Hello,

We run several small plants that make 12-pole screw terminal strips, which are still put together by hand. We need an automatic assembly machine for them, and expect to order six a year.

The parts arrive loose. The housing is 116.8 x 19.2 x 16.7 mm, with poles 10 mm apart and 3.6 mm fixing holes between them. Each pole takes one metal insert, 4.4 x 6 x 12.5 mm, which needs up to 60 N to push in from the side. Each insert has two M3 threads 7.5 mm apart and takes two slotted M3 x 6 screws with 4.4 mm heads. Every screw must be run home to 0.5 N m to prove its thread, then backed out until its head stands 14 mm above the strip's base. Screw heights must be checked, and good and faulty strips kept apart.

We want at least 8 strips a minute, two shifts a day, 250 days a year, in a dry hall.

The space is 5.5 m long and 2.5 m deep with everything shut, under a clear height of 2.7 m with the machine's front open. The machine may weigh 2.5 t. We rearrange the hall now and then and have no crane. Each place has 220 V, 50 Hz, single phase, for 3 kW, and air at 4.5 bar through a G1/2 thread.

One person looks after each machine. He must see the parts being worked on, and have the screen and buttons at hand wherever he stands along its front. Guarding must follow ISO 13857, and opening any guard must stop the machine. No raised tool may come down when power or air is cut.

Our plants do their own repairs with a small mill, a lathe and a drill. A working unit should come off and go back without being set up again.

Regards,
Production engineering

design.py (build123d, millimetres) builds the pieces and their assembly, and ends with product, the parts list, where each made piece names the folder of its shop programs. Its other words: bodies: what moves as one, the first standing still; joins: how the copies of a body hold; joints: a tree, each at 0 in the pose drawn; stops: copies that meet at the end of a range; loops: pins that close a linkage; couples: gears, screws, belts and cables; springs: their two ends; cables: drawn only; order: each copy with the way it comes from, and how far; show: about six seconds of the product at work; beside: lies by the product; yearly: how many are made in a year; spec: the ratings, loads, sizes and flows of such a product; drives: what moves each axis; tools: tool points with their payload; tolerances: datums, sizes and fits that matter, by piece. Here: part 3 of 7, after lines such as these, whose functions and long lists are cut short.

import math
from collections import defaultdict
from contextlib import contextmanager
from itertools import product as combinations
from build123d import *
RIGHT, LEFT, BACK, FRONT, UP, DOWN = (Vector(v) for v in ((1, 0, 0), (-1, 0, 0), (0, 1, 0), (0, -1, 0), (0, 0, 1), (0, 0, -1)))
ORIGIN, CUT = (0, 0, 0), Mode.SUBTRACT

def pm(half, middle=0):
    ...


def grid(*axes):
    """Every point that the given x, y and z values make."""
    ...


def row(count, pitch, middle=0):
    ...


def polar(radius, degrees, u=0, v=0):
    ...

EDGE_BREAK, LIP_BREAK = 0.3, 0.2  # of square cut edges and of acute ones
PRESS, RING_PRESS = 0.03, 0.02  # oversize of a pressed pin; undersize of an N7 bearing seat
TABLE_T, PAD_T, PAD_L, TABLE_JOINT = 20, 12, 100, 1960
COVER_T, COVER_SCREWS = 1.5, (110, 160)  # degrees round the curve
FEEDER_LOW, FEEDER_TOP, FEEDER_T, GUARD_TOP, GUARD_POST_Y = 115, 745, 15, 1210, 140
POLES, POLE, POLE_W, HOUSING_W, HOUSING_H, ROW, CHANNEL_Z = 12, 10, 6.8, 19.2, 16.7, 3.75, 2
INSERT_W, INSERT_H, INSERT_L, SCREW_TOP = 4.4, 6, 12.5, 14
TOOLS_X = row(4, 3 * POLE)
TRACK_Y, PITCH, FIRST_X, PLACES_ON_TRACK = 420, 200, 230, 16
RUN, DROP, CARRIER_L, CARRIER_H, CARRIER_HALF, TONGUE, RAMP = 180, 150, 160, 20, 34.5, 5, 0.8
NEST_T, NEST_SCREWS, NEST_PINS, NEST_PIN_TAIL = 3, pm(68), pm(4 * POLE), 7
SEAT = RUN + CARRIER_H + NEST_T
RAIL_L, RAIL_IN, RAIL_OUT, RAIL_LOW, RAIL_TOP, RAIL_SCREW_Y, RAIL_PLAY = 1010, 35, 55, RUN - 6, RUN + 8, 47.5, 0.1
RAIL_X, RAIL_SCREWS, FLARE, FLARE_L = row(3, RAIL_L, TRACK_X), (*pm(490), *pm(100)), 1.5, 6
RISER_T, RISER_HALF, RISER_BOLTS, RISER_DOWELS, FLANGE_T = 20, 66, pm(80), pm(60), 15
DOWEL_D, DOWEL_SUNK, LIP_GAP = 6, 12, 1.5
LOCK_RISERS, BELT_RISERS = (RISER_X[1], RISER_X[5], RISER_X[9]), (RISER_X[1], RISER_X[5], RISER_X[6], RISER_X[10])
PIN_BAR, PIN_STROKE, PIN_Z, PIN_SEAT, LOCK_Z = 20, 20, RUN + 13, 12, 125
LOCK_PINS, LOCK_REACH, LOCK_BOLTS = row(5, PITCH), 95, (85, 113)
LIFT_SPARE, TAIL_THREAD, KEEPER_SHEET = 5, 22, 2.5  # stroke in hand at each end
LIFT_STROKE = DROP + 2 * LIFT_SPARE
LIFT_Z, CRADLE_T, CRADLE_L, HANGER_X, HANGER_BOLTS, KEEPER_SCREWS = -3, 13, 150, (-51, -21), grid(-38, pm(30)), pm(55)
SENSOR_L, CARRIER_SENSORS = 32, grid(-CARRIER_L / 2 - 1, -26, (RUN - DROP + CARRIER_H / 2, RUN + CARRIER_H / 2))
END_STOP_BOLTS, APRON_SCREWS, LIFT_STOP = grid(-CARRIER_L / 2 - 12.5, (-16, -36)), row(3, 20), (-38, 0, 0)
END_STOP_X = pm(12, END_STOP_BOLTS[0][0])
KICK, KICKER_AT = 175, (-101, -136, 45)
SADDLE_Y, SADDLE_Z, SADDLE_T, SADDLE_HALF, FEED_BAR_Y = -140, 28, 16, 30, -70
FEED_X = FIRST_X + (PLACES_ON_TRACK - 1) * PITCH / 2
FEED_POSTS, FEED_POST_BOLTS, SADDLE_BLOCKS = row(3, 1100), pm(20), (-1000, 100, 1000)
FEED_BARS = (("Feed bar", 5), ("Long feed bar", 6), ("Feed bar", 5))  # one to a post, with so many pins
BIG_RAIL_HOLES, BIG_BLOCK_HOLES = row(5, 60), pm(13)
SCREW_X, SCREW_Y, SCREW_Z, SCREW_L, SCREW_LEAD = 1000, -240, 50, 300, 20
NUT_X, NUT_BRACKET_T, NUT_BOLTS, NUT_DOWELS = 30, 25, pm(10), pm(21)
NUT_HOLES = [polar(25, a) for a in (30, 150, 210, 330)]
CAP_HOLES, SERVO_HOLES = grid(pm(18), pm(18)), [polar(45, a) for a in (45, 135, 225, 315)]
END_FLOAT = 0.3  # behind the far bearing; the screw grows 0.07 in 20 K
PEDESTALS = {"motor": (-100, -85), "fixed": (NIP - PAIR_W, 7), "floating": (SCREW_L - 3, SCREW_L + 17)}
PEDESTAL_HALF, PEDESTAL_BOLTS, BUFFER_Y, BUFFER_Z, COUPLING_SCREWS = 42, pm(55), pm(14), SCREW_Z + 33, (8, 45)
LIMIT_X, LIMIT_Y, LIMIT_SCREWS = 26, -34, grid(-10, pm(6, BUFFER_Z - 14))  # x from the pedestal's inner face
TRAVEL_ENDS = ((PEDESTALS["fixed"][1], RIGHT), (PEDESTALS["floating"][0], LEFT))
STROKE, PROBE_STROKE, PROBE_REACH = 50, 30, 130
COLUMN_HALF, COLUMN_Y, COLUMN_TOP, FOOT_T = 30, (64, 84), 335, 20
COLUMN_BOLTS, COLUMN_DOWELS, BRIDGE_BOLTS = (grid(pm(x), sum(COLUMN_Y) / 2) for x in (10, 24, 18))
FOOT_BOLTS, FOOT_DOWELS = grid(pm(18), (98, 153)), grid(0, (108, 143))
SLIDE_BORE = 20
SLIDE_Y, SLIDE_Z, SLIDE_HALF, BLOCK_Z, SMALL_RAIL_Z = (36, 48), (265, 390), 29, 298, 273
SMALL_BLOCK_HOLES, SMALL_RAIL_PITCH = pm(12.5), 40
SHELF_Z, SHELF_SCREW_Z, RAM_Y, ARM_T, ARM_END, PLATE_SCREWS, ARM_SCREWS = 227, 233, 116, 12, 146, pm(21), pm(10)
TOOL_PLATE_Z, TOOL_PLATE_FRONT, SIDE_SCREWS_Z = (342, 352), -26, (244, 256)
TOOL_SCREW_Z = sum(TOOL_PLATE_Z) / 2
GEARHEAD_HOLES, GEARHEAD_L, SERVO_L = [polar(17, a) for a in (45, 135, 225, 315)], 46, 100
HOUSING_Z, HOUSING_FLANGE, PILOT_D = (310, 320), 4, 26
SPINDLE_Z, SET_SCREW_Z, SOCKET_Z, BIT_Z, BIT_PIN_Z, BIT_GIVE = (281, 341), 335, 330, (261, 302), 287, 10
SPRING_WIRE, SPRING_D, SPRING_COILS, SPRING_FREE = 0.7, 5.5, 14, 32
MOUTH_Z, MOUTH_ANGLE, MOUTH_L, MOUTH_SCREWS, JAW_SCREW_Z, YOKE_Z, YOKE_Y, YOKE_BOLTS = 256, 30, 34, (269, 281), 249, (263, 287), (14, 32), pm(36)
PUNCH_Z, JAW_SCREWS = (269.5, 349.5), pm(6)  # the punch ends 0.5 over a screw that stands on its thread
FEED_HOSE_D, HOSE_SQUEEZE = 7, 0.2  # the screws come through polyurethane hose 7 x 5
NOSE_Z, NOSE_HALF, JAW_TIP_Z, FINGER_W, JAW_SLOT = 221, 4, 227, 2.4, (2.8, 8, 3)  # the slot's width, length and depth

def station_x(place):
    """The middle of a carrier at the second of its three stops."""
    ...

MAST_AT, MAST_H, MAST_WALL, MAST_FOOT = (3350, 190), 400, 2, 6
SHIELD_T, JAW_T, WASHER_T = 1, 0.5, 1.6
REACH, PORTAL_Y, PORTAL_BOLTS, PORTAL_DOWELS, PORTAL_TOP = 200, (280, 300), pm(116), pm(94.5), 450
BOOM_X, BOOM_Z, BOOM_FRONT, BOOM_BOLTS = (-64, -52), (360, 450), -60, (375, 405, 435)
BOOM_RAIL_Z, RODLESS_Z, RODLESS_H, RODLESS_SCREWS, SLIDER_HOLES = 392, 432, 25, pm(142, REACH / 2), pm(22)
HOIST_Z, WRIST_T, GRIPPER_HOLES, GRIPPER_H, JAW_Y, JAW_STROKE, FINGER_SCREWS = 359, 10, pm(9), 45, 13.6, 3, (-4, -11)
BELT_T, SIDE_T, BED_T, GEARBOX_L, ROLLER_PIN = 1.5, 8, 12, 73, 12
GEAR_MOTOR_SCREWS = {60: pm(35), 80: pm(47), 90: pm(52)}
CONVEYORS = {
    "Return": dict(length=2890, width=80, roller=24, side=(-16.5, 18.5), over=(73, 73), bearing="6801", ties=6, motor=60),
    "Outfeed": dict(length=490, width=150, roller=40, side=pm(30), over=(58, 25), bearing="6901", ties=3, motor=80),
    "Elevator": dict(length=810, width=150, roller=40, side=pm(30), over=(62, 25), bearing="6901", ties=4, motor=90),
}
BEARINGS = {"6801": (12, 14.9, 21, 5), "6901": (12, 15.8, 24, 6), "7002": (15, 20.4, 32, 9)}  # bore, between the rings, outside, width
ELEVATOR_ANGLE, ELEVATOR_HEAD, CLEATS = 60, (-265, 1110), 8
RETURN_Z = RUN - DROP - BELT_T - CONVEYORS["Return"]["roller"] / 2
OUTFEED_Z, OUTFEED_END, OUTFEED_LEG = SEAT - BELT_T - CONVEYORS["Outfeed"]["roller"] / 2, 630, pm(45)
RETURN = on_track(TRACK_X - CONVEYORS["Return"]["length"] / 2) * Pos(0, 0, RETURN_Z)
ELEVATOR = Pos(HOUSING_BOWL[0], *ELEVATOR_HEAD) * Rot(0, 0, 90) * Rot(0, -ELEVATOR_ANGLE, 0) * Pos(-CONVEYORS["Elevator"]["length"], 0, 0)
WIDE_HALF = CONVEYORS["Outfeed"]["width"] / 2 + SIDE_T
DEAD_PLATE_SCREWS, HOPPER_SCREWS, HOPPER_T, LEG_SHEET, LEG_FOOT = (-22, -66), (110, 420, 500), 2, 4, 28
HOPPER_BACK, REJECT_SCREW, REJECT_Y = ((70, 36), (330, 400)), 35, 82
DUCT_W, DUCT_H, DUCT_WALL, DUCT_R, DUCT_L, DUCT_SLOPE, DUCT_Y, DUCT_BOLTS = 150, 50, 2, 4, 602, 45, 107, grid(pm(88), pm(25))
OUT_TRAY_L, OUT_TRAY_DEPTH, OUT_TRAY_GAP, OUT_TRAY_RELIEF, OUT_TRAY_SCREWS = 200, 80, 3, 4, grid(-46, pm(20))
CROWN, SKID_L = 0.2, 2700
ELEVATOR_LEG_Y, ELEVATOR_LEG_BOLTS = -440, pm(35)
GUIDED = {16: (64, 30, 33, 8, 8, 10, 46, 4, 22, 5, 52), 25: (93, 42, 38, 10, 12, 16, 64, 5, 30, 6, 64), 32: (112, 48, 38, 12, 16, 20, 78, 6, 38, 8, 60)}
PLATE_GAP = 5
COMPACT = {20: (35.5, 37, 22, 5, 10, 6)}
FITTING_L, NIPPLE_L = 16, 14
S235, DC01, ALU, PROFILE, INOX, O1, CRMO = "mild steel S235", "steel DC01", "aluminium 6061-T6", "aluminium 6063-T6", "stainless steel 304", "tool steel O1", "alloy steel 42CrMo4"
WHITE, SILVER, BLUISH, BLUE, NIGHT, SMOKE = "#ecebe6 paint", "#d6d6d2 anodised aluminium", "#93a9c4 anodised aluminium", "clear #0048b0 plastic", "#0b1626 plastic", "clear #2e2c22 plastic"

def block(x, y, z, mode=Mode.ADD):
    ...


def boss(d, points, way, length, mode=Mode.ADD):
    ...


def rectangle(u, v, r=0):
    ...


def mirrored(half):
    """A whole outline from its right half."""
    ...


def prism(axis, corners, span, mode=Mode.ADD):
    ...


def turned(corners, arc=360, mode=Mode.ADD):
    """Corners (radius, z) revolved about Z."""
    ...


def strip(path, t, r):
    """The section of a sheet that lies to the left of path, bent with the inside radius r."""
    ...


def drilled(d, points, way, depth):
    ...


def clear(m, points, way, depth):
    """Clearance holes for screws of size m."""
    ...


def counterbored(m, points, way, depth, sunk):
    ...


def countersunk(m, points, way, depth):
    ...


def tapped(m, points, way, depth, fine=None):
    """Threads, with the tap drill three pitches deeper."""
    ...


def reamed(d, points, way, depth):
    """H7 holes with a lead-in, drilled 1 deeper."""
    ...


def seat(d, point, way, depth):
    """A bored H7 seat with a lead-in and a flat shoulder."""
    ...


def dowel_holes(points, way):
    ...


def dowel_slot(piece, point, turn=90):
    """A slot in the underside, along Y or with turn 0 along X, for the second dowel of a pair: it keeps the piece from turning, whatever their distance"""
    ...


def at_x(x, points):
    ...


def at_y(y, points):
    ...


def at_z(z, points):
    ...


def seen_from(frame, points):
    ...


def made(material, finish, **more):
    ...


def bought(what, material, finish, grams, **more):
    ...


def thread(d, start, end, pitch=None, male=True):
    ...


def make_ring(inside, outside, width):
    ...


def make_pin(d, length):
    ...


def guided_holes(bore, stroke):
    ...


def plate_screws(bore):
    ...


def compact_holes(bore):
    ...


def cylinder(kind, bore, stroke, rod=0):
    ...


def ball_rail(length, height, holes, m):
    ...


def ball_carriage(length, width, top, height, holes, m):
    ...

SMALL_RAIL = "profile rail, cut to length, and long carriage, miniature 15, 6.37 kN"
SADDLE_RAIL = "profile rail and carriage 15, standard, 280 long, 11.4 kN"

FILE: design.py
@bought(SMALL_RAIL, "bearing steel", "ground steel", 92)
def make_slide_carriage():
    return ball_carriage(58.8, 32, 16, 10, SMALL_BLOCK_HOLES, 3)


@bought(SMALL_RAIL, "bearing steel", "ground steel", 297)
def make_boom_rail():
    return ball_rail(280, 10, row(7, SMALL_RAIL_PITCH), 3)


@bought(SADDLE_RAIL, "bearing steel", "ground steel", 406)
def make_saddle_rail():
    return ball_rail(280, 15, BIG_RAIL_HOLES, 4)


@bought(SADDLE_RAIL, "bearing steel", "ground steel", 180)
def make_saddle_carriage():
    return ball_carriage(61.4, 34, SADDLE_Z, 15, BIG_BLOCK_HOLES, 4)


# ---------------------------------------------------------------- workpiece
@bought("terminal strip housing, 12 poles, pitch 10", "PP", "#a9d3ee plastic", 9, prop=True)
def make_strip_housing():
    poles, between = row(POLES, POLE), row(POLES - 1, POLE)
    with BuildPart() as housing:
        block(pm(poles[-1]), pm(2.5), (0, 7))
        with Locations(*grid(poles, 0, 4.75)):
            Box(POLE_W, HOUSING_W, 9.5)
        boss(5.7, grid(poles, pm(ROW), 9), UP, HOUSING_H - 9)
        with Locations(*grid(poles, 0, CHANNEL_Z + INSERT_H / 2)):
            Box(INSERT_W, HOUSING_W, INSERT_H, mode=CUT)
        boss(4.5, grid(poles, pm(ROW), CHANNEL_Z + INSERT_H - 0.5), UP, HOUSING_H, CUT)
        boss(3.6, grid(between, 0, 0), UP, HOUSING_H, CUT)
    return housing.part


@bought("terminal insert with two M3 threads", "steel", "blackened steel", 1.2, prop=True, threads=[t for y in pm(ROW) for t in thread(3, (0, y, INSERT_H), (0, y, 4), male=False)])
def make_strip_insert():
    with BuildPart() as insert:
        block(pm(INSERT_W / 2), pm(INSERT_L / 2), (0, INSERT_H))
        boss(3.4, [(0, -INSERT_L, 2.3)], BACK, 2 * INSERT_L, CUT)
        boss(3, grid(0, pm(ROW), INSERT_H), DOWN, 3.5, CUT)
    return insert.part


@bought("slotted terminal screw M3 x 6", "steel", "blackened steel", 0.5, prop=True, threads=thread(3, ORIGIN, (0, 0, -6)))
def make_strip_screw():
    with BuildPart() as screw:
        turned([(0, -6), (1.5, -6), (1.5, 0), (2.2, 0), (2.2, 2), (0, 2)])
        block(pm(3), pm(0.4), (1, 2), CUT)
    return screw.part


# ---------------------------------------------------------------- track, carriers and lifts
GROOVE_Y, GROOVE_TOP, CRADLE_TOP = CARRIER_HALF + TONGUE + RAIL_PLAY, RUN + TONGUE + 0.3, RUN + TONGUE + 1


@made(ALU, "#70747a hard anodised aluminium")
def make_carrier():
    with BuildPart() as carrier:
        prism("z", rectangle(pm(CARRIER_L / 2), pm(CARRIER_HALF + TONGUE), TONGUE), (0, TONGUE))
        block(pm(CARRIER_L / 2), pm(CARRIER_HALF), (0, CARRIER_H))
        chamfer(carrier.edges().group_by(Axis.Z)[0], RAMP)  # it rides over the steps between rails, cradles and belt
        reamed(10, [(0, -CARRIER_HALF, PIN_Z - RUN)], BACK, 11)
        reamed(8, grid(row(3, POLE), 0, 0), UP, 9)
        reamed(5, grid(NEST_PINS, 0, CARRIER_H), DOWN, NEST_PIN_TAIL + 1)
        tapped(4, grid(NEST_SCREWS, 0, CARRIER_H), DOWN, 10)
    return carrier.part


def drill_bush(bore, d, length):
    r = d / 2 + 0.01  # n6
    with BuildPart() as bush:
        turned([(bore / 2 + 0.5, 0), (r, 0), (r, length - 0.5), (r - 0.4, length), (bore / 2, length), (bore / 2, 0.5)])
    return bush.part


@bought("drill bush DIN 179 A 6 x 10", "hardened steel", "ground steel", 4)
def make_carrier_bush():
    return drill_bush(6, 10, 10)


@bought("drill bush DIN 179 A 5 x 8", "hardened steel", "ground steel", 2)
def make_locating_bush():
    return drill_bush(5, 8, 8)


@made(CRMO, "blackened steel")
def make_nest():
    """Its wall backs the housing while the inserts go in."""
    half, wall = NEST_SCREWS[1] + 7, -HOUSING_W / 2 - 0.15
    with BuildPart() as nest:
        block(pm(half), (wall - 6, HOUSING_W / 2), (0, NEST_T))
        block(pm(half), (wall - 6, wall), (0, NEST_T + 8))
        clear(4, grid(NEST_SCREWS, 0, NEST_T), DOWN, NEST_T)
        reamed(6, grid(NEST_PINS, 0, NEST_T), DOWN, NEST_T)
    return nest.part


def taper_pin(seat_d, sunk, plain, d, length, tail=0):
    shank = (seat_d + PRESS) / 2
    pilot = [(0, -sunk - tail), (2.09, -sunk - tail), (2.49, 0.4 - sunk - tail), (2.49, -sunk)] if tail else [(0, -sunk)]  # 5 f7
    with BuildPart() as pin:
        turned([*pilot, (shank - 0.3, -sunk), (shank, 0.3 - sunk), (shank, plain), (d / 2, plain), (d / 2, length - 3), (d / 2 - 0.8, length), (0, length)])
    return pin.part


@made(CRMO, "steel")
def make_nest_pin():
    return taper_pin(6, NEST_T, -0.1, 3.4, 11, NEST_PIN_TAIL)  # it centres the housing before that meets the wall; its tail dowels the nest to the carrier


@made(CRMO, "steel")
def make_feed_pin():
    return taper_pin(8, PIN_SEAT, 24, 5.6, 34)  # loose in its bush, so that the locating pin has the last word


@made(CRMO, "steel")
def make_locating_pin():
    return taper_pin(8, PIN_SEAT, 6, 4.96, 15)


@made(CRMO, "blackened steel")
def make_track_rail():
    """The rear rails lie against dowels in the risers; the front ones are set to a carrier with a feeler. It fits either way round."""
    half = RAIL_L / 4 - 0.1
    with BuildPart() as rail:
        block(pm(half), (RAIL_IN, RAIL_OUT), (RAIL_LOW, RAIL_TOP))
        prism("y", mirrored([(half - FLARE_L, RUN), (half, RUN - FLARE), (half, GROOVE_TOP + FLARE), (half - FLARE_L, GROOVE_TOP)]), (RAIL_IN, GROOVE_Y), CUT)
        counterbored(5, [(u, RAIL_SCREW_Y, RAIL_TOP) for x in RAIL_SCREWS if x > 0 for u in pm(x - RAIL_L / 4)], DOWN, RAIL_TOP - RAIL_LOW, 5.5)
    return rail.part


def footed(half, toe, top):
    """The outline of an upright plate with a toe on each side."""
    return mirrored([(toe, 0), (toe, FLANGE_T), (half, FLANGE_T, 5.5), (half, top)])


@made(ALU, "aluminium")
def make_track_riser():
    belt, lip = CONVEYORS["Return"]["width"] / 2 + SIDE_T, RUN - DROP + TONGUE + LIP_GAP
    with BuildPart() as riser:
        prism("x", footed(RISER_HALF, RISER_BOLTS[1] + 12, RAIL_LOW), pm(RISER_T / 2))
        block(pm(RISER_T), (-belt, belt + 0.3), (0, lip), CUT)  # lips over their tongues hold the returning carriers down
        boss(11, grid(-RISER_T, pm(belt - 3.6, 0.15), lip - 3.8), RIGHT, 2 * RISER_T, CUT)  # corner reliefs
        prism("x", rectangle(pm(CARRIER_HALF + LIP_GAP), (0, 70), 6), pm(RISER_T), CUT)
        prism("x", rectangle(pm(RAIL_IN), (LOCK_Z + 3, RUN + 10), 6), pm(RISER_T), CUT)  # the locating bars pass here
        clear(8, grid(0, RISER_BOLTS, 0), UP, FLANGE_T)
        dowel_holes([(0, RISER_DOWELS[1], 0)], UP)
        dowel_slot(riser, (0, RISER_DOWELS[0]))
        dowel_holes([(0, RAIL_OUT + DOWEL_D / 2, RAIL_LOW)], DOWN)
        tapped(5, grid(0, pm(RAIL_SCREW_Y), RAIL_LOW), DOWN, 14)
        clear(6, grid(RISER_T / 2, 0, LOCK_BOLTS), LEFT, RISER_T)
        clear(6, [(0, -RISER_HALF, RETURN_Z + 10)], BACK, RISER_HALF - belt)
    return riser.part


LOCK_X = row(len(LOCK_RISERS), len(LOCK_PINS) * PITCH, station_x(PLACES_ON_TRACK / 2))
LOCK_CYLINDERS = [riser + LOCK_REACH + GUIDED[16][1] / 2 - x for riser, x in zip(LOCK_RISERS, LOCK_X)]


@made(ALU, "aluminium")
def make_pin_bracket():
    """It holds a cylinder under the middle of its locating bar."""
    with BuildPart() as bracket:
        block((RISER_T / 2, LOCK_REACH), pm(20), (LOCK_Z - 50, LOCK_Z))
        tapped(6, grid(RISER_T / 2, 0, LOCK_BOLTS), RIGHT, 22)
        tapped(4, [(LOCK_REACH, y, LOCK_Z + z) for y, z in guided_holes(16, PIN_STROKE)], LEFT, 12)
    return bracket.part


@made(ALU, "aluminium")
def make_locating_bar():
    with BuildPart() as beam:
        block(pm(LOCK_PINS[-1] + 20), pm(32.5), (0, FLANGE_T))
        reamed(8, grid(LOCK_PINS, 0, FLANGE_T), DOWN, FLANGE_T)
        clear(5, grid(LOCK_CYLINDERS, plate_screws(16), FLANGE_T), DOWN, FLANGE_T)  # a pair for each of the three places
    return beam.part


def feed_bar(name):
    pins = row(dict(FEED_BARS)[name], PITCH)
    with BuildPart() as beam:
        block(pm(pins[-1] + 20), pm(PIN_BAR / 2), pm(PIN_BAR / 2))
        reamed(8, grid(pins, PIN_BAR / 2, 0), FRONT, PIN_BAR)
        countersunk(6, grid(plate_screws(25), PIN_BAR / 2, 0), FRONT, PIN_BAR)
    return beam.part


@made("steel C45", "oiled steel")
def make_feed_bar():
    return feed_bar("Feed bar")


@made("steel C45", "oiled steel")
def make_long_feed_bar():
    return feed_bar("Long feed bar")


NUT_BRACKET_X = (NUT_X + 10, NUT_X + 10 + NUT_BRACKET_T)
NUT_ARM_X = SCREW_X + sum(NUT_BRACKET_X) / 2 - FEED_X  # on the saddle


@made(ALU, "aluminium")
def make_saddle():
    with BuildPart() as saddle:
        block(pm(FEED_POSTS[-1] + 40), pm(SADDLE_HALF), (0, SADDLE_T))
        clear(4, [(x + u, v, SADDLE_T) for x in SADDLE_BLOCKS for u, v in grid(BIG_BLOCK_HOLES, BIG_BLOCK_HOLES)], DOWN, SADDLE_T)
        clear(8, [(x + u, 0, SADDLE_T) for x in FEED_POSTS for u in FEED_POST_BOLTS], DOWN, SADDLE_T)
        tapped(6, grid(NUT_ARM_X, NUT_BOLTS, SADDLE_T), DOWN, SADDLE_T)
        reamed(DOWEL_D, grid(NUT_ARM_X, NUT_DOWELS, SADDLE_T), DOWN, SADDLE_T)
    return saddle.part


FEED_CYLINDER_Y = FEED_BAR_Y - PIN_BAR / 2 - GUIDED[25][3] - PLATE_GAP - PIN_STROKE - SADDLE_Y


@made(ALU, "aluminium")
def make_feed_post():
    top = PIN_Z - GUIDED[25][1] / 2 - SADDLE_Z - SADDLE_T
    with BuildPart() as post:
        block(pm(32), pm(28), (0, top))
        tapped(8, grid(FEED_POST_BOLTS, 0, 0), UP, 18)
        tapped(5, [(x, FEED_CYLINDER_Y + z, top) for x, z in guided_holes(25, PIN_STROKE)], DOWN, 15)
    return post.part


@made(ALU, "aluminium")
def make_nut_bracket():
    """Its arm lies on the saddle: two dowels take the thrust and its moment, and two screws hold it down."""
    across, base = SADDLE_Y - SCREW_Y, SADDLE_Z + SADDLE_T - SCREW_Z
    with BuildPart() as bracket:
        prism("x", [(-32, -28), (32, -28), (32, base, 6.5), (across + SADDLE_HALF, base), (across + SADDLE_HALF, base + 20), (32, base + 20, 6.5), (32, 42), (-32, 42)], NUT_BRACKET_X)
        seat(39, (NUT_BRACKET_X[0], 0, 0), RIGHT, NUT_BRACKET_T)
        tapped(5, at_x(NUT_BRACKET_X[0], NUT_HOLES), RIGHT, 12)
        clear(6, [(sum(NUT_BRACKET_X) / 2, across + y, base) for y in NUT_BOLTS], UP, 20)
        reamed(DOWEL_D, [(sum(NUT_BRACKET_X) / 2, across + y, base) for y in NUT_DOWELS], UP, 20)
    return bracket.part


def pedestal(name):
    prism("x", footed(PEDESTAL_HALF, PEDESTAL_BOLTS[1] + 11, SCREW_Z + 44), PEDESTALS[name])
    clear(8, grid(sum(PEDESTALS[name]) / 2, PEDESTAL_BOLTS, 0), UP, FLANGE_T)
    return PEDESTALS[name]


def end_of_travel(x, out):
    tapped(4, grid(x, BUFFER_Y, BUFFER_Z), -out, 12)
    tapped(4, [(x + out.X * u, -PEDESTAL_HALF, z) for u, z in LIMIT_SCREWS], BACK, 10)

@made(INOX, "stainless steel")
def make_limit_plate():
    """It holds a limit sensor beside the nut bracket, which passes its face at 2."""
    (x, low), _ = LIMIT_SCREWS
    with BuildPart() as plate:
        prism("y", rectangle((x - 8, LIMIT_X + 11), (low - 8, BUFFER_Z + 11), 3), pm(LEG_SHEET / 2))
        clear(4, at_y(LEG_SHEET / 2, LIMIT_SCREWS), FRONT, LEG_SHEET)
        tapped(8, [(LIMIT_X, LEG_SHEET / 2, BUFFER_Z)], FRONT, LEG_SHEET, fine=1)
    return plate.part


@made(ALU, "aluminium")
def make_fixed_pedestal():
    with BuildPart() as part:
        back, front = pedestal("fixed")
        boss(27, [(back, 0, SCREW_Z)], RIGHT, front - back, CUT)
        seat(32, (back, 0, SCREW_Z), RIGHT, -back)
        tapped(4, [(back, y, SCREW_Z + z) for y, z in CAP_HOLES], RIGHT, 12)
        end_of_travel(*TRAVEL_ENDS[0])
    return part.part


@made(ALU, "aluminium")
def make_floating_pedestal():
    with BuildPart() as part:
        back, front = pedestal("floating")
        _, _, outside, width = BEARINGS["6901"]
        boss(outside - 4, [(back, 0, SCREW_Z)], RIGHT, front - back, CUT)
        seat(outside, (back, 0, SCREW_Z), RIGHT, SCREW_L + width + END_FLOAT - back)
        end_of_travel(*TRAVEL_ENDS[1])
    return part.part


@made(ALU, "aluminium")
def make_motor_pedestal():
    with BuildPart() as part:
        back, front = pedestal("motor")
        seat(70, (back, 0, SCREW_Z), RIGHT, front - back)  # 80 servo flange: pilot 70, bolt circle 90
        tapped(6, [(back, y, SCREW_Z + z) for y, z in SERVO_HOLES], RIGHT, front - back)
    return part.part


@made(S235, "blackened steel")
def make_bearing_cap():
    with BuildPart() as cap:
        prism("z", rectangle(pm(25), pm(25), 5), (0, 6))
        boss(27, [ORIGIN], UP, 6, CUT)
        clear(4, at_z(6, CAP_HOLES), DOWN, 6)
    return cap.part


BALL_SCREW = "ball screw and nut 20 x 20, thread 300 long, with wipers, 11.1 kN"


@bought(BALL_SCREW, "hardened steel", "ground steel", 780, threads=thread(15, (0, 0, -18), (0, 0, -30), 1))
def make_ball_screw():
    with BuildPart() as screw:
        turned([(0, -50), (6, -50), (6, -30), (7.5, -30), (7.5, 0), (10, 0), (10, SCREW_L - 1), (7.5, SCREW_L - 1), (7.5, SCREW_L), (6, SCREW_L), (6, SCREW_L + 10), (0, SCREW_L + 10)])
    return screw.part


@bought(BALL_SCREW, "hardened steel", "ground steel", 400)
def make_ball_nut():
    with BuildPart() as nut:
        turned([(10.03, 0), (31, 0), (31, 10), (19.48, 10), (19.48, 47), (10.03, 47)])
        block(pm(31), pm(23), (0, 47), Mode.INTERSECT)
        clear(5, at_z(0, NUT_HOLES), UP, 10)
    return nut.part


@bought("precision lock nut M15 x 1", "steel", "blackened steel", 15, threads=thread(15, ORIGIN, (0, 0, 8), 1, False))
def make_lock_nut():
    with BuildPart() as nut:
        turned([(7.5, 0), (12.5, 0), (12.5, 7), (10, 7), (10, 8), (7.5, 8)])
        with PolarLocations(12.5, 4):
            Box(4, 4, 16, mode=CUT)  # for a hook spanner
    return nut.part


@bought("clamping bellows coupling 40 x 53, bores 12 and 19, 10 N m", "aluminium", "aluminium", 110)
def make_coupling():
    with BuildPart() as coupling:
        turned([(9.5, 0), (20, 0), (20, 17), (17, 17), (17, 36), (20, 36), (20, 53), (6, 53), (6, 30), (9.5, 30)])
        for z in COUPLING_SCREWS:
            block((0, 20), pm(0.5), pm(9, z), CUT)  # clamping slit
            boss(8, [(14, -6, z)], FRONT, 14, CUT)
        clear(4, grid(14, -6, COUPLING_SCREWS), BACK, 5.5)
        tapped(4, grid(14, 0.5, COUPLING_SCREWS), BACK, 12)
    return coupling.part


INDEX_SERVO = "AC servo motor 220 V 750 W, 2.4 N m, 3000 rpm, absolute encoder, flange 80"


@bought(INDEX_SERVO, "aluminium", "black paint", 2000)
def make_index_motor():
    with BuildPart() as motor:
        prism("z", rectangle(pm(40), pm(40), 4), (-8, 0))
        prism("z", mirrored([(14, -40), (40, -14), (40, 14), (14, 40)]), (-105, -8))
        boss(70, [(0, 0, -105)], DOWN, 27)  # encoder
        boss(69.97, [ORIGIN], UP, 3)
        for z in (-85, -120):
            block(pm(10), (30, 54), pm(9, z))  # power and encoder sockets
        turned([(0, -95), (22, -95), (22, -20), (9.53, -20), (9.53, 3), (0, 3)], mode=CUT)
        clear(6, at_z(0, SERVO_HOLES), DOWN, 8)
    return motor.part


@bought(INDEX_SERVO, "steel", "steel", 700)
def make_index_rotor():
    with BuildPart() as rotor:
        turned([(0, -94.95), (21.5, -94.95), (21.5, -20.05), (9.5, -20.05), (9.5, 35), (0, 35)])
    return rotor.part


@bought("rubber buffer 15 x 27, stud M4", "rubber", "black rubber", 10, threads=thread(4, ORIGIN, (0, 0, -10)))
def make_index_buffer():
    with BuildPart() as buffer:
        turned([(0, -10), (2, -10), (2, 0), (7.5, 0), (7.5, 27, 2), (0, 27)])
    return buffer.part


@bought("flush inductive sensor M8 x 1, 32 long, range 4 on all metals, 24 V, PNP", "stainless steel", "stainless steel", 12, threads=thread(8, ORIGIN, (0, 0, SENSOR_L), 1))
def make_limit_sensor():
    return make_pin(8, SENSOR_L)


@made(ALU, "#70747a hard anodised aluminium")
def make_lift_cradle():
    with BuildPart() as cradle:
        block(pm(CRADLE_L / 2), pm(RAIL_OUT), (RUN - CRADLE_T, CRADLE_TOP))
        block(pm(CRADLE_L), pm(GROOVE_Y + 0.1), (RUN, CRADLE_TOP), CUT)
        counterbored(6, grid(0, plate_screws(25), RUN), DOWN, CRADLE_T, 7)
        tapped(3, grid(KEEPER_SCREWS, pm(RAIL_SCREW_Y), CRADLE_TOP), DOWN, 10)
        tapped(3, grid(CRADLE_L / 2, APRON_SCREWS, RUN - CRADLE_T / 2), LEFT, 9)
    return cradle.part


@made(INOX, "stainless steel")
def make_cradle_keeper():
    with BuildPart() as keeper:
        prism("z", rectangle(pm(CRADLE_L / 2), (RAIL_IN + 0.5, RAIL_OUT), 3), (0, KEEPER_SHEET))
        countersunk(3, grid(KEEPER_SCREWS, RAIL_SCREW_Y, KEEPER_SHEET), DOWN, KEEPER_SHEET)
    return keeper.part


@made(INOX, "stainless steel")
def make_lift_apron():
    with BuildPart() as apron:
        prism("x", rectangle(pm(30), (RUN - DROP + 5, RUN - 1), 3), (0, 3))
        countersunk(3, grid(3, APRON_SCREWS, RUN - CRADLE_T / 2), LEFT, 3)
    return apron.part


@made(ALU, "aluminium")
def make_lift_hanger():
    with BuildPart() as hanger:
        block(HANGER_X, pm(42), (-200, -TABLE_T))
        tapped(5, [(HANGER_X[1], y, LIFT_Z + z) for y, z in guided_holes(25, LIFT_STROKE)], LEFT, 16)
        tapped(8, at_z(-TABLE_T, HANGER_BOLTS), DOWN, 18)
    return hanger.part


@made(S235, "blackened steel")
def make_end_stop():
    with BuildPart() as stop:
        block(END_STOP_X, (-46, -6), (0, RUN + CARRIER_H))
        tapped(8, at_z(0, END_STOP_BOLTS), UP, 18)
        tapped(8, [(END_STOP_X[0], y, z) for _, y, z in CARRIER_SENSORS], RIGHT, END_STOP_X[1] - END_STOP_X[0], fine=1)
    return stop.part


@made(ALU, "aluminium")
def make_kicker_base():
    holes, top = [(z, x) for x, z in guided_holes(16, KICK)], KICKER_AT[2] - GUIDED[16][1] / 2
    with BuildPart() as base:
        block((holes[-1][0] - 10, holes[0][0] + 10), pm(20), (0, top))
        clear(4, at_z(top, holes), DOWN, top)
    return base.part


@made(S235, "blackened steel")
def make_kicker_finger():
    with BuildPart() as finger:
        prism("x", [(-34, -12), (34, -12), (60, -5), (-KICKER_AT[1], -5), (-KICKER_AT[1], 12), (-34, 12)], (0, 10))
        clear(5, grid(10, plate_screws(16), 0), LEFT, 10)
    return finger.part


# ---------------------------------------------------------------- conveyors
def tie_places(name):
    c = CONVEYORS[name]
    return grid(row(c["ties"], (c["length"] - 140) / (c["ties"] - 1), c["length"] / 2), (c["roller"] - BED_T) / 2)


def conveyor_side(name, out, taps, more_ties=()):
    """A side bar whose outer face looks toward out."""
    c, face = CONVEYORS[name], out.Y * SIDE_T / 2
    with BuildPart() as side:
        block((-c["over"][0], c["length"] + c["over"][1]), pm(face), c["side"])
        reamed(BEARINGS[c["bearing"]][2] - RING_PRESS, grid((0, c["length"]), -face, 0), out, SIDE_T)
        countersunk(5, at_y(face, [*tie_places(name), *more_ties]), -out, SIDE_T)
        tapped(5, grid(GEAR_MOTOR_SCREWS[c["motor"]], face, 0), -out, SIDE_T)
        tapped(6, at_y(face, taps), -out, SIDE_T)
    return side.part


def either_side(name, taps):
    """Turned over, it is the far side."""
    return conveyor_side(name, FRONT, taps, [(x, -z) for x, z in tie_places(name)])


def conveyor_bed(name):
    c = CONVEYORS[name]
    top = c["roller"] / 2
    with BuildPart() as bed:
        block((top + 4, c["length"] - top - 4), pm(c["width"] / 2), (top - BED_T, top))
        for way in (FRONT, BACK):
            tapped(5, at_y(-way.Y * c["width"] / 2, tie_places(name)), way, 14)
    return bed.part


def conveyor_roller(name, stub=0):
    """Its crown keeps the belt in the middle."""
    r, half = CONVEYORS[name]["roller"] / 2, CONVEYORS[name]["width"] / 2
    journal = 6.004  # 12 k6

    def end(tip):
        return [(r, half / 2), (r - CROWN, half - 1.5), (r - CROWN - 0.5, half - 1), (7, half - 1), (7, half), (journal, half), (journal, tip - 0.5), (journal - 0.5, tip), (0, tip)]

    with BuildPart() as roller:
        turned([*((u, -z) for u, z in reversed(end(half + SIDE_T - 1))), *end(half + SIDE_T - 1 + stub)])
        if stub:
            drilled(4, [(0, journal, half + SIDE_T + ROLLER_PIN)], FRONT, 2 * journal)
    return roller.part


def conveyor_belt(name, cleats=0):
    c = CONVEYORS[name]
    half, top = c["width"] / 2 - 3, c["roller"] / 2 + BELT_T
    with BuildPart() as belt:
        with BuildSketch(Plane.XZ):
            with Locations((c["length"] / 2, 0)):
                SlotCenterToCenter(c["length"], 2 * top)
                SlotCenterToCenter(c["length"], c["roller"], mode=CUT)
        extrude(amount=half, both=True)
        if cleats:
            with Locations(*grid(row(cleats, c["length"] / cleats, c["length"] / 2), 0, pm(top + 5))):
                Box(4, 2 * half, 10)
    return belt.part


DEAD_PLATE_Z = RUN - DROP - RETURN_Z - BED_T / 2 - 0.2
DEAD_PLATE_TIES = [(x, DEAD_PLATE_Z) for u in DEAD_PLATE_SCREWS for x in (u, CONVEYORS["Return"]["length"] - u)]
OUTFEED_TAPS = grid((*pm(OUTFEED_LEG[1], CONVEYORS["Outfeed"]["length"] / 2), CONVEYORS["Outfeed"]["length"] - REJECT_SCREW), 0)


@made(ALU, "aluminium")
def make_return_near_side():
    return conveyor_side("Return", FRONT, [(x - RETURN.position.X, 10) for x in BELT_RISERS], DEAD_PLATE_TIES)


@made(ALU, "aluminium")
def make_return_far_side():
    return conveyor_side("Return", BACK, [], DEAD_PLATE_TIES)


@made(ALU, "aluminium")
def make_outfeed_side():
    return either_side("Outfeed", OUTFEED_TAPS + OUT_TRAY_SCREWS)


@made(ALU, "aluminium")
def make_elevator_side():
    return either_side("Elevator", grid(HOPPER_SCREWS, 0))


@made(ALU, "aluminium")
def make_return_bed():
    return conveyor_bed("Return")


@made(ALU, "aluminium")
def make_outfeed_bed():
    return conveyor_bed("Outfeed")


@made(ALU, "aluminium")
def make_elevator_bed():
    return conveyor_bed("Elevator")


@made(ALU, "aluminium")
def make_dead_plate():
    c = CONVEYORS["Return"]
    with BuildPart() as plate:
        block((-c["over"][0], -c["roller"] / 2 - 3), pm(c["width"] / 2), pm(BED_T / 2, DEAD_PLATE_Z))
        for way in (FRONT, BACK):
            tapped(5, grid(DEAD_PLATE_SCREWS, -way.Y * c["width"] / 2, DEAD_PLATE_Z), way, 14)
    return plate.part


@made("steel C45", "blackened steel")
def make_small_drive_roller():
    return conveyor_roller("Return", 21)


@made("steel C45", "blackened steel")
def make_small_idler_roller():
    return conveyor_roller("Return")


@made("steel C45", "blackened steel")
def make_wide_drive_roller():
    return conveyor_roller("Outfeed", 21)


@made("steel C45", "blackened steel")
def make_wide_idler_roller():
    return conveyor_roller("Outfeed")


@bought("endless elastic PU conveyor belt 74 x 5690, welded in place, stretched 3 %", "TPU", "#2f7d5b rubber", 780)
def make_return_belt():
    return conveyor_belt("Return")


@bought("self-adhesive slide strip, phenolic laminate 60 x 2, 2700 long", "phenolic laminate", "#7a4a22 plastic", 440)
def make_skid_strip():
    with BuildPart() as skid:
        block(pm(SKID_L / 2), pm(30), (0, 2))
    return skid.part


@bought("endless elastic PU conveyor belt 144 x 1080, stretched 3 %", "TPU", "#2f7d5b rubber", 290)
def make_outfeed_belt():
    return conveyor_belt("Outfeed")


@bought("endless elastic PU conveyor belt 144 x 1700 with cleats 10 high, stretched 3 %", "TPU", "#2f7d5b rubber", 560)
def make_elevator_belt():
    return conveyor_belt("Elevator", CLEATS)


def gear_motor(size):
    """It stands on one corner, so that two of its four screws meet the side bar."""
    with BuildPart() as motor:
        prism("z", [(*polar(size / math.sqrt(2), a), 5) for a in range(0, 360, 90)], (0, GEARBOX_L))
        boss(size - 4, [(0, 0, GEARBOX_L)], UP, size + 15)
        block(pm(14), pm(size), (0, 24), CUT)  # window for the pin
        turned([(0, 24), (5.03, 24), (5.03, 40), (12, 40), (12, 50), (0, 50)], mode=CUT)
        clear(5, grid(GEAR_MOTOR_SCREWS[size], 0, 0), UP, GEARBOX_L)
    return motor.part


def gear_motor_shaft():
    with BuildPart() as shaft:
        turned([(6.02, 2), (11, 2), (11, 23.9), (5, 23.9), (5, 40.05), (11.5, 40.05), (11.5, 49.95), (0, 49.95), (0, 21), (6.02, 21)])
        drilled(4, [(0, 11, ROLLER_PIN)], FRONT, 22)
    return shaft.part


GEAR_MOTORS = {"Return": (25, 9, 1.3), "Outfeed": (40, 18, 4), "Elevator": (90, 30, 13)}  # W, ratio, N m
RETURN_MOTOR, OUTFEED_MOTOR, ELEVATOR_MOTOR = (f"reversible gear motor 220 V {w} W, {ratio}:1, {torque} N m, socket shaft 12" for w, ratio, torque in GEAR_MOTORS.values())


@bought(RETURN_MOTOR, "aluminium", "dark grey paint", 1500)
def make_return_motor():
    return gear_motor(CONVEYORS["Return"]["motor"])


@bought(RETURN_MOTOR, "steel", "steel", 100)
def make_return_motor_shaft():
    return gear_motor_shaft()


@bought(OUTFEED_MOTOR, "aluminium", "dark grey paint", 3000)
def make_outfeed_motor():
    return gear_motor(CONVEYORS["Outfeed"]["motor"])


@bought(OUTFEED_MOTOR, "steel", "steel", 100)
def make_outfeed_motor_shaft():
    return gear_motor_shaft()


@bought(ELEVATOR_MOTOR, "aluminium", "dark grey paint", 4600)
def make_elevator_motor():
    return gear_motor(CONVEYORS["Elevator"]["motor"])


@bought(ELEVATOR_MOTOR, "steel", "steel", 100)
def make_elevator_motor_shaft():
    return gear_motor_shaft()


@bought("spring pin ISO 8752 4 x 22", "spring steel", "blackened steel", 1.5)
def make_roller_pin():
    return make_pin(4, 22)


def conveyor_leg(holes, bolts):
    with BuildPart() as leg:
        prism("x", strip([(0, max(z for _, z in holes) + 14), (0, 0), (LEG_FOOT + 14, 0)], LEG_SHEET, LEG_SHEET + 1), pm(bolts[1] + 15))
        drilled(7, at_y(0, holes), BACK, LEG_SHEET)
        drilled(7, grid(bolts, LEG_FOOT, 0), UP, LEG_SHEET)
    return leg.part


@made(INOX, "stainless steel")
def make_outfeed_leg():
    return conveyor_leg(grid(OUTFEED_LEG, OUTFEED_Z), OUTFEED_LEG)


@made(INOX, "stainless steel")
def make_elevator_leg():
    return conveyor_leg([(u, z - FEEDER_TOP) for _, y, z in seen_from(ELEVATOR, grid(HOPPER_SCREWS[1:], 0)) for u in pm(y - ELEVATOR_LEG_Y)], ELEVATOR_LEG_BOLTS)


@made(INOX, "stainless steel")
def make_hopper_cheek():
    low, high = HOPPER_BACK
    with BuildPart() as cheek:
        prism("y", [(low[0] - 4, -12, 3), (530, -12, 3), (530, 30, 3), (high[0] - 4, high[1] + 8, 3), (low[0] - 4, low[1] + 8, 3)], pm(HOPPER_T / 2))
        drilled(7, grid(HOPPER_SCREWS, HOPPER_T / 2, 0), FRONT, HOPPER_T)
    return cheek.part


@made(INOX, "stainless steel")
def make_hopper_back():
    with BuildPart() as back:
        block((0, round(math.dist(*HOPPER_BACK)) - 4), pm(WIDE_HALF), (0, HOPPER_T))
    return back.part


@made(INOX, "stainless steel")
def make_outfeed_tray():
    """Good strips drop into it off the belt and are boxed from it by hand"""
    c, floor = CONVEYORS["Outfeed"], -OUT_TRAY_DEPTH
    half, rim, near = c["width"] / 2, c["side"][1], -c["roller"] / 2 - BELT_T - OUT_TRAY_GAP
    far = near - OUT_TRAY_L
    with BuildPart() as tray:
        prism("x", strip([(-half, rim), (-half, floor), (half, floor), (half, rim)], COVER_T, COVER_T), (far + OUT_TRAY_RELIEF, near - OUT_TRAY_RELIEF))
        prism("y", strip([(far, rim), (far, floor), (near, floor), (near, 0)], COVER_T, COVER_T), pm(half - OUT_TRAY_RELIEF))
        for way in (FRONT, BACK):
            drilled(7, at_y(-way.Y * half, OUT_TRAY_SCREWS), way, COVER_T)
    return tray.part


@made(INOX, "stainless steel")
def make_reject_chute():
    """The outfeed runs backward to drop a faulty strip into it."""
    screw = OUTFEED_END - CONVEYORS["Outfeed"]["length"] + REJECT_SCREW
    with BuildPart() as chute:
        prism("z", strip([(WIDE_HALF, screw + 12), (WIDE_HALF, REJECT_Y), (-WIDE_HALF, REJECT_Y), (-WIDE_HALF, screw + 12)], COVER_T, COVER_T), (0, SEAT + 20))
        for way in (LEFT, RIGHT):
            drilled(7, [(way.X * WIDE_HALF, screw, OUTFEED_Z)], way, COVER_T)
    return chute.part


@made(INOX, "stainless steel")
def make_reject_duct():
    """A closed tube from the table through the cabinet and out of its rear wall, cut level at the top and plumb at the end."""
    slant = DUCT_H * math.tan(math.radians(DUCT_SLOPE))
    with BuildPart() as duct:
        prism("x", rectangle(pm(DUCT_W / 2), pm(DUCT_H / 2), DUCT_R), (-DUCT_H, DUCT_L + DUCT_H))
        prism("x", rectangle(pm(DUCT_W / 2 - DUCT_WALL), pm(DUCT_H / 2 - DUCT_WALL), DUCT_R - DUCT_WALL), (-DUCT_H, DUCT_L + DUCT_H), CUT)
        prism("y", [(-slant, -DUCT_H), (DUCT_L + slant, -DUCT_H), (DUCT_L - slant, DUCT_H), (slant, DUCT_H)], pm(DUCT_W), Mode.INTERSECT)
        fillet(duct.faces().sort_by(Axis.X)[-1].edges(), LIP_BREAK)
    return duct.part


@made(INOX, "stainless steel")
def make_duct_flange():
    with BuildPart() as flange:
        prism("z", rectangle(pm(DUCT_BOLTS[-1][0] + 10), pm(43), 5), (0, LEG_SHEET))
        prism("z", rectangle(pm(DUCT_W / 2 - DUCT_WALL), pm(28), DUCT_R), (0, LEG_SHEET), CUT)
        clear(6, at_z(0, DUCT_BOLTS), UP, LEG_SHEET)
    return flange.part


@bought("stacking box 300 x 200 x 170", "PP", "#c0281e plastic", 550)
def make_reject_box():
    with BuildPart() as box:
        prism("z", rectangle(pm(100), pm(150), 10), (0, 170))
        prism("z", rectangle(pm(96), pm(146), 6), (3, 170), CUT)
    return box.part


# ---------------------------------------------------------------- upright slides
@made(ALU, "aluminium")
def make_station_foot():
    with BuildPart() as foot:
        prism("z", rectangle(pm(COLUMN_HALF), (COLUMN_Y[0] - 4, FOOT_BOLTS[-1][1] + 12), 3), (0, FOOT_T))
        counterbored(8, at_z(0, COLUMN_BOLTS), UP, FOOT_T, 9)
        clear(8, at_z(0, FOOT_BOLTS), UP, FOOT_T)
        reamed(DOWEL_D, at_z(0, FOOT_DOWELS[:1]), UP, FOOT_T)
        dowel_slot(foot, FOOT_DOWELS[1])
        dowel_holes(at_z(FOOT_T, COLUMN_DOWELS), DOWN)
    return foot.part


def post_fixings():
    tapped(8, at_z(FOOT_T, COLUMN_BOLTS), UP, 18)
    dowel_holes(at_z(FOOT_T, COLUMN_DOWELS), UP)


@made(ALU, "aluminium")
def make_column():
    with BuildPart() as column:
        block(pm(COLUMN_HALF), COLUMN_Y, (FOOT_T, COLUMN_TOP))
        post_fixings()
        tapped(3, grid(0, COLUMN_Y[0], row(3, SMALL_RAIL_PITCH, SMALL_RAIL_Z)), BACK, 8)
        counterbored(5, grid(ARM_SCREWS, COLUMN_Y[0], SHELF_SCREW_Z), BACK, 20, 6)
        for way in (LEFT, RIGHT):
            tapped(5, grid(-way.X * COLUMN_HALF, sum(COLUMN_Y) / 2, SIDE_SCREWS_Z), way, 12)
    return column.part


SHELF_TOP = SLIDE_Z[1] - 2 * STROKE - COMPACT[SLIDE_BORE][1] - 6


@made(ALU, "aluminium")
def make_small_arm():
    with BuildPart() as arm:
        block(pm(18), (SLIDE_Y[0], ARM_END), (0, ARM_T))
        clear(5, grid(ARM_SCREWS, sum(SLIDE_Y) / 2, ARM_T), DOWN, ARM_T)
        clear(6, [(0, RAM_Y, ARM_T)], DOWN, ARM_T)
        tapped(4, grid(ARM_SCREWS, ARM_END, ARM_T / 2), FRONT, 11)
    return arm.part


@made(ALU, "aluminium")
def make_small_shelf():
    with BuildPart() as shelf:
        block(pm(COLUMN_HALF), (COLUMN_Y[1], ARM_END), (SHELF_Z, SHELF_TOP))
        clear(COMPACT[SLIDE_BORE][3], [(x, RAM_Y + y, SHELF_TOP) for x, y in compact_holes(SLIDE_BORE)], DOWN, SHELF_TOP - SHELF_Z)
        tapped(5, grid(ARM_SCREWS, COLUMN_Y[1], SHELF_SCREW_Z), BACK, 12.5)
    return shelf.part


@made(ALU, "aluminium")
def make_slide_plate():
    front, thick = SLIDE_Y[0], SLIDE_Y[1] - SLIDE_Y[0]
    with BuildPart() as plate:
        block(pm(SLIDE_HALF), SLIDE_Y, SLIDE_Z)
        counterbored(3, grid(SMALL_BLOCK_HOLES, front, pm(SMALL_BLOCK_HOLES[1], BLOCK_Z)), BACK, thick, 4)
        clear(5, grid(PLATE_SCREWS, front, TOOL_SCREW_Z), BACK, thick)
        tapped(5, grid(ARM_SCREWS, sum(SLIDE_Y) / 2, SLIDE_Z[1]), DOWN, 15)
    return plate.part


def tool_plate_threads():
    tapped(5, grid(PLATE_SCREWS, SLIDE_Y[0], TOOL_SCREW_Z), FRONT, 15)


# Screwdriver
@made(ALU, "aluminium")
def make_motor_plate():
    low, top = TOOL_PLATE_Z
    with BuildPart() as plate:
        block(pm(SLIDE_HALF - 1), (TOOL_PLATE_FRONT, SLIDE_Y[0]), TOOL_PLATE_Z)
        seat(PILOT_D, (0, 0, top), DOWN, top - low)  # gearhead pilot 26, four M4 on 34
        clear(4, at_z(top, GEARHEAD_HOLES), DOWN, top - low)
        tapped(4, grid(PLATE_SCREWS, TOOL_PLATE_FRONT, TOOL_SCREW_Z), BACK, 11)
        tool_plate_threads()
    return plate.part


@made(ALU, "aluminium")
def make_spindle_housing():
    """Its spigot shares the motor plate's bore with the gearhead's pilot, so that the bearings lie in line with the shaft"""
    (low, shoulder), face, r, spigot = HOUSING_Z, TOOL_PLATE_Z[0], PILOT_D / 2, PILOT_D / 2 - 0.01
    with BuildPart() as housing:
        turned([(0, low), (r, low), (r, face - HOUSING_FLANGE), (22, face - HOUSING_FLANGE), (22, face), (spigot, face), (spigot, face + 4.5), (spigot - 0.5, face + 5), (0, face + 5)])
        drilled(19, [(0, 0, face + 5)], DOWN, face + 5 - low)
        seat(BEARINGS["6801"][2] - RING_PRESS, (0, 0, low), UP, shoulder - low)
        clear(4, at_z(face, GEARHEAD_HOLES), DOWN, HOUSING_FLANGE)
        drilled(5, [(0, -r, SET_SCREW_Z)], BACK, 5)
    return housing.part


SPINDLE_SERVO = "AC servo gear motor 220 V 100 W, 17-bit encoder, planetary 3:1, 0.9 N m, 1000 rpm, flange 40"


@bought(SPINDLE_SERVO, "steel", "steel", 300)
def make_spindle_gearhead():
    with BuildPart() as head:
        prism("z", rectangle(pm(21), pm(21), 6), (0, GEARHEAD_L))
        boss(25.97, [ORIGIN], DOWN, 2)
        turned([(0, -2), (4.03, -2), (4.03, 16), (12, 16), (12, 30), (0, 30)], mode=CUT)
        tapped(4, at_z(0, GEARHEAD_HOLES), UP, 8)
    return head.part


@bought(SPINDLE_SERVO, "aluminium", "black paint", 480)
def make_spindle_motor():
    with BuildPart() as motor:
        prism("z", rectangle(pm(21), pm(21), 3), (0, 8))
        prism("z", mirrored([(14, -20), (20, -14), (20, 14), (14, 20)]), (8, SERVO_L - 28))
        prism("z", rectangle(pm(21), pm(21), 5), (SERVO_L - 28, SERVO_L))  # encoder
        for z in (SERVO_L - 45, SERVO_L - 14):
            block(pm(8), (19, 32), pm(7, z))  # power and encoder sockets
    return motor.part


@bought(SPINDLE_SERVO, "steel", "steel", 60)
def make_gearhead_shaft():
    end = SOCKET_Z - TOOL_PLATE_Z[1]
    with BuildPart() as shaft:
        turned([(0, end), (3.99, end), (3.99, 16.05), (11.5, 16.05), (11.5, 29.95), (0, 29.95)])
        block(pm(4), (-4, -3.5), (end, end + 14), CUT)  # flat
    return shaft.part


@made(CRMO, "blackened steel")
def make_spindle():
    (low, top), shoulder, journal = SPINDLE_Z, HOUSING_Z[1], 6.004  # 12 k6
    with BuildPart() as spindle:
        turned([(0, low), (5.4, low), (5.9, low + 0.5), (5.9, shoulder - 11), (journal, shoulder - 10.5), (journal, shoulder), (7, shoulder), (7, shoulder + 2), (9, shoulder + 2), (9, top - 0.5), (8.5, top), (0, top)])
        with BuildSketch(Plane.XZ):
            with Locations((0, BIT_PIN_Z + BIT_GIVE / 2)):
                SlotOverall(BIT_GIVE + 3, 3.2, rotation=90)
        extrude(amount=8, both=True, mode=CUT)
        reamed(6, [(0, 0, low)], UP, SOCKET_Z - low)
        reamed(8, [(0, 0, top)], DOWN, top - SOCKET_Z + 0.5)
        tapped(4, [(0, -9, SET_SCREW_Z)], BACK, 7)
    return spindle.part


@made(CRMO, "blackened steel")
def make_bit():
    tip, top = BIT_Z
    with BuildPart() as bit:
        turned([(0, tip), (1.9, tip), (1.9, tip + 12), (2.98, tip + 14), (2.98, top - 0.4), (2.58, top), (0, top)])
        for side in (-1, 1):
            block(pm(3), (0.35 * side, 3 * side), (tip, tip + 2.5), CUT)  # blade 0.7 for a slot of 0.8
        drilled(3, [(0, -3, BIT_PIN_Z)], BACK, 6)
    return bit.part


@bought("spring pin ISO 8752 3 x 10", "spring steel", "blackened steel", 0.4)
def make_bit_pin():
    return make_pin(3, 10)


@made("spring steel", "steel")
def make_bit_spring():
    return make_ring(SPRING_D - 2 * SPRING_WIRE, SPRING_D, SOCKET_Z - BIT_Z[1])


def shield(half, deep, z, holes):
    """A U whose inner face lies on y = 0, its legs toward +y."""
    with BuildPart() as cover:
        prism("z", strip([(half, deep), (half, 0), (-half, 0), (-half, deep)], SHIELD_T, SHIELD_T), z)
        clear(4, at_y(0, holes), FRONT, SHIELD_T)
    return cover.part


@made(DC01, WHITE)
def make_spindle_cover():
    return shield(30, 40, (283, 390), grid(PLATE_SCREWS, TOOL_SCREW_Z))


# Height check
@made(DC01, WHITE)
def make_probe_cover():
    return shield(51, 50, (SHELF_Z + 58, SLIDE_Z[1] + ARM_T), grid(ARM_SCREWS, SLIDE_Z[1] + ARM_T / 2))


@made(ALU, "aluminium")
def make_probe_plate():
    with BuildPart() as plate:
        prism("z", mirrored([(54, -PROBE_REACH - 12, 3), (54, 12 - PROBE_REACH, 3), (SLIDE_HALF - 1, 12 - PROBE_REACH, 9), (SLIDE_HALF - 1, SLIDE_Y[0])]), TOOL_PLATE_Z)
        tapped(5, grid(TOOLS_X, pm(ROW, -PROBE_REACH), TOOL_PLATE_Z[1]), DOWN, 10, fine=0.5)
        tool_plate_threads()
    return plate.part


@bought("sprung height probe M5 x 0.5, travel 5, 2 N, 24 V", "stainless steel", "stainless steel", 14, threads=thread(5, (0, 0, 80), (0, 0, 115), 0.5))
def make_height_probe():
    with BuildPart() as probe:
        turned([(0, 0), (1.25, 0), (1.25, 22), (2.5, 22), (2.5, 115), (0, 115)])
    return probe.part


@made(INOX, "stainless steel")
def make_cable_mast():
    return make_ring(25 - 2 * MAST_WALL, 25, MAST_H)


@made(INOX, "stainless steel")
def make_mast_foot():
    with BuildPart() as foot:
        prism("z", rectangle(pm(20), pm(38), 6), (0, MAST_FOOT))
        drilled(21, [ORIGIN], UP, MAST_FOOT)
        clear(6, grid(0, pm(28), 0), UP, MAST_FOOT)
    return foot.part


# Screw press
MOUTH_WAY = Vector(0, *polar(1, 90 + MOUTH_ANGLE))
MOUTH = Vector(0, 0, MOUTH_Z) + MOUTH_WAY * MOUTH_L


@made(ALU, "aluminium")
def make_punch_plate():
    low = TOOL_SCREW_Z - 7
    with BuildPart() as plate:
        block(pm(54), (-8, SLIDE_Y[0]), (low, low + 18))
        reamed(4, grid(TOOLS_X, 0, low), UP, PUNCH_Z[1] - low + 2.5)  # with room to set the punches
        tapped(4, grid(TOOLS_X, -8, low + 5), BACK, 9.5)
        tool_plate_threads()
    return plate.part


@made("hardened shaft steel", "ground steel")
def make_punch():
    with BuildPart() as punch:
        boss(4, [ORIGIN], UP, PUNCH_Z[1] - PUNCH_Z[0])
    return punch.part


@made(ALU, "aluminium")
def make_yoke_arm():
    with BuildPart() as arm:
        block(pm(6), (YOKE_Y[0], COLUMN_Y[1]), (SIDE_SCREWS_Z[0] - 8, YOKE_Z[0]))
        clear(5, grid(6, sum(COLUMN_Y) / 2, SIDE_SCREWS_Z), LEFT, 12)
        tapped(6, [(0, sum(YOKE_Y) / 2, YOKE_Z[0])], DOWN, 14)
    return arm.part


@made(ALU, "aluminium")
def make_yoke():
    with BuildPart() as yoke:
        block(pm(56), YOKE_Y, YOKE_Z)
        counterbored(4, grid(TOOLS_X, YOKE_Y[1], MOUTH_SCREWS), FRONT, YOKE_Y[1] - YOKE_Y[0], 7)
        countersunk(6, grid(YOKE_BOLTS, sum(YOKE_Y) / 2, YOKE_Z[1]), DOWN, YOKE_Z[1] - YOKE_Z[0])
    return yoke.part


@made(CRMO, "blackened steel")
def make_mouthpiece():
    """A screw is blown in through the slanted bore and hangs on the jaws, still inside the upright bore, which ends 1.3 over the turret."""
    top, (width, length, depth) = 289, JAW_SLOT
    upper, lower = (polar(u, MOUTH_ANGLE, MOUTH.Y, MOUTH.Z) for u in (7, -7))
    nose = mirrored([(-8, NOSE_Z + 17), (-NOSE_HALF, NOSE_Z + 13, 4.5), (-NOSE_HALF, NOSE_Z)])
    with BuildPart() as mouth:
        prism("x", [*nose, (8, 258, 4.5), (YOKE_Y[0], 258), (YOKE_Y[0], upper[1]), upper, lower, (-8, MOUTH_Z, 5)], pm(10))
        for way in (FRONT, BACK):
            with BuildSketch(Plane((0, -way.Y * NOSE_HALF, JAW_TIP_Z + 1), UP, way)):
                SlotOverall(length, width)  # narrower than the screw's shank
            extrude(amount=depth, mode=CUT)
        drilled(4.7, [(0, 0, top)], DOWN, top - MOUTH_Z + 9)
        drilled(4.8, [(0, 0, NOSE_Z)], UP, MOUTH_Z - NOSE_Z - 8)  # wider, so that no ledge catches a screw
        drilled(FEED_HOSE_D - HOSE_SQUEEZE, [MOUTH], -MOUTH_WAY, 10)  # it grips the hose, whose bore closes to that of the mouthpiece
        drilled(4.7, [MOUTH], -MOUTH_WAY, MOUTH_L)
        tapped(4, grid(0, YOKE_Y[0], MOUTH_SCREWS), FRONT, 6.5)
        tapped(3, grid(JAW_SCREWS, -8, JAW_SCREW_Z), BACK, 16)
    return mouth.part


@made("stainless spring steel 301", "stainless steel", flexible=True)
def make_screw_jaw():
    """The fingers of a pair reach into the bore, 3.2 apart, and catch a head of 4.4; each takes 4 N to open."""
    with BuildPart() as jaw:
        prism("x", strip([(8, JAW_SCREW_Z + 4), (8, JAW_TIP_Z + 7.5), (1.6, JAW_TIP_Z)], JAW_T, 2), pm(10))
        prism("y", mirrored([(FINGER_W / 2, NOSE_Z), (FINGER_W / 2, JAW_TIP_Z + 10), (10, JAW_SCREW_Z - 4), (10, JAW_SCREW_Z + 4)]), pm(10), Mode.INTERSECT)
        clear(3, grid(JAW_SCREWS, 8, JAW_SCREW_Z), BACK, JAW_T)
    return jaw.part


# ---------------------------------------------------------------- loader and unloader
@made(ALU, "aluminium")
def make_portal():
    leg, toe = WIDE_HALF + 21, PORTAL_BOLTS[1] + 12
    with BuildPart() as portal:
        prism("y", [(toe, 0), (toe, FLANGE_T), (leg, FLANGE_T, 5), (leg, 280, 10), (BOOM_X[1] + 22, PORTAL_TOP, 10), (-leg, PORTAL_TOP, 10), (-leg, FLANGE_T, 5), (-toe, FLANGE_T), (-toe, 0)], PORTAL_Y)
        prism("y", rectangle(pm(WIDE_HALF + 2), (-20, 250), 10), PORTAL_Y, CUT)
        clear(8, grid(PORTAL_BOLTS, sum(PORTAL_Y) / 2, 0), UP, FLANGE_T)
        clear(6, grid(sum(BOOM_X) / 2, PORTAL_Y[1], BOOM_BOLTS), FRONT, 20)
        dowel_holes([(PORTAL_DOWELS[1], sum(PORTAL_Y) / 2, 0)], UP)
        dowel_slot(portal, (PORTAL_DOWELS[0], sum(PORTAL_Y) / 2), 0)
    return portal.part


@made(ALU, "aluminium")
def make_boom():
    with BuildPart() as boom:
        block(BOOM_X, (BOOM_FRONT, PORTAL_Y[0]), BOOM_Z)
        tapped(3, grid(BOOM_X[1], row(7, SMALL_RAIL_PITCH, REACH / 2), BOOM_RAIL_Z), LEFT, 12)
        tapped(4, grid(BOOM_X[1], RODLESS_SCREWS, RODLESS_Z), LEFT, 12)
        tapped(6, grid(sum(BOOM_X) / 2, PORTAL_Y[0], BOOM_BOLTS), FRONT, 22)
    return boom.part


@bought(cylinder("rodless", 16, REACH), "aluminium", "aluminium", 360)
def make_rodless_cylinder():
    with BuildPart() as barrel:
        block((0, 20), (RODLESS_SCREWS[0] - 8, RODLESS_SCREWS[1] + 8), pm(13))
        boss(9, grid(10, RODLESS_SCREWS, 13), UP, FITTING_L)
        boss(16, [(10, -30, 0)], BACK, REACH + 60, CUT)
        block((10, 20), (-20, REACH + 20), pm(2.1), CUT)
        counterbored(4, grid(20, RODLESS_SCREWS, 0), LEFT, 20, 10)
    return barrel.part


@bought(cylinder("rodless", 16, REACH), "aluminium", "dark grey paint", 70)
def make_rodless_slider():
    with BuildPart() as slider:
        boss(15.9, [(10, -30, 0)], BACK, 60)
        block((10, RODLESS_H), pm(15), pm(2))
        block((20.2, RODLESS_H), pm(30), pm(12))
        tapped(4, grid(RODLESS_H, SLIDER_HOLES, 0), LEFT, 4.8)
    return slider.part


@made(ALU, "aluminium")
def make_cross_slide():
    face = -GUIDED[16][1] / 2
    with BuildPart() as plate:
        block((BOOM_X[1] + RODLESS_H, face), pm(32), (BOOM_Z[0], RODLESS_Z + 12))
        block((BOOM_X[1] + 16, face), pm(32), pm(17, BOOM_RAIL_Z))
        counterbored(3, grid(face, SMALL_BLOCK_HOLES, pm(SMALL_BLOCK_HOLES[1], BOOM_RAIL_Z)), LEFT, 21, 13)
        counterbored(4, grid(face, SLIDER_HOLES, RODLESS_Z), LEFT, 12, 6)
        tapped(4, [(face, y, HOIST_Z - z) for y, z in guided_holes(16, STROKE)], LEFT, 12)
    return plate.part


@made(ALU, "aluminium")
def make_wrist_plate():
    with BuildPart() as plate:
        prism("z", rectangle(pm(13), pm(33), 3), (-WRIST_T, 0))
        counterbored(4, grid(0, GRIPPER_HOLES, 0), DOWN, WRIST_T, 5)
        clear(5, grid(0, plate_screws(16), 0), DOWN, WRIST_T)
    return plate.part


GRIPPER = "two-jaw gripper cylinder 16, pneumatic actuator, stroke 6, 30 N, with two reed switches"
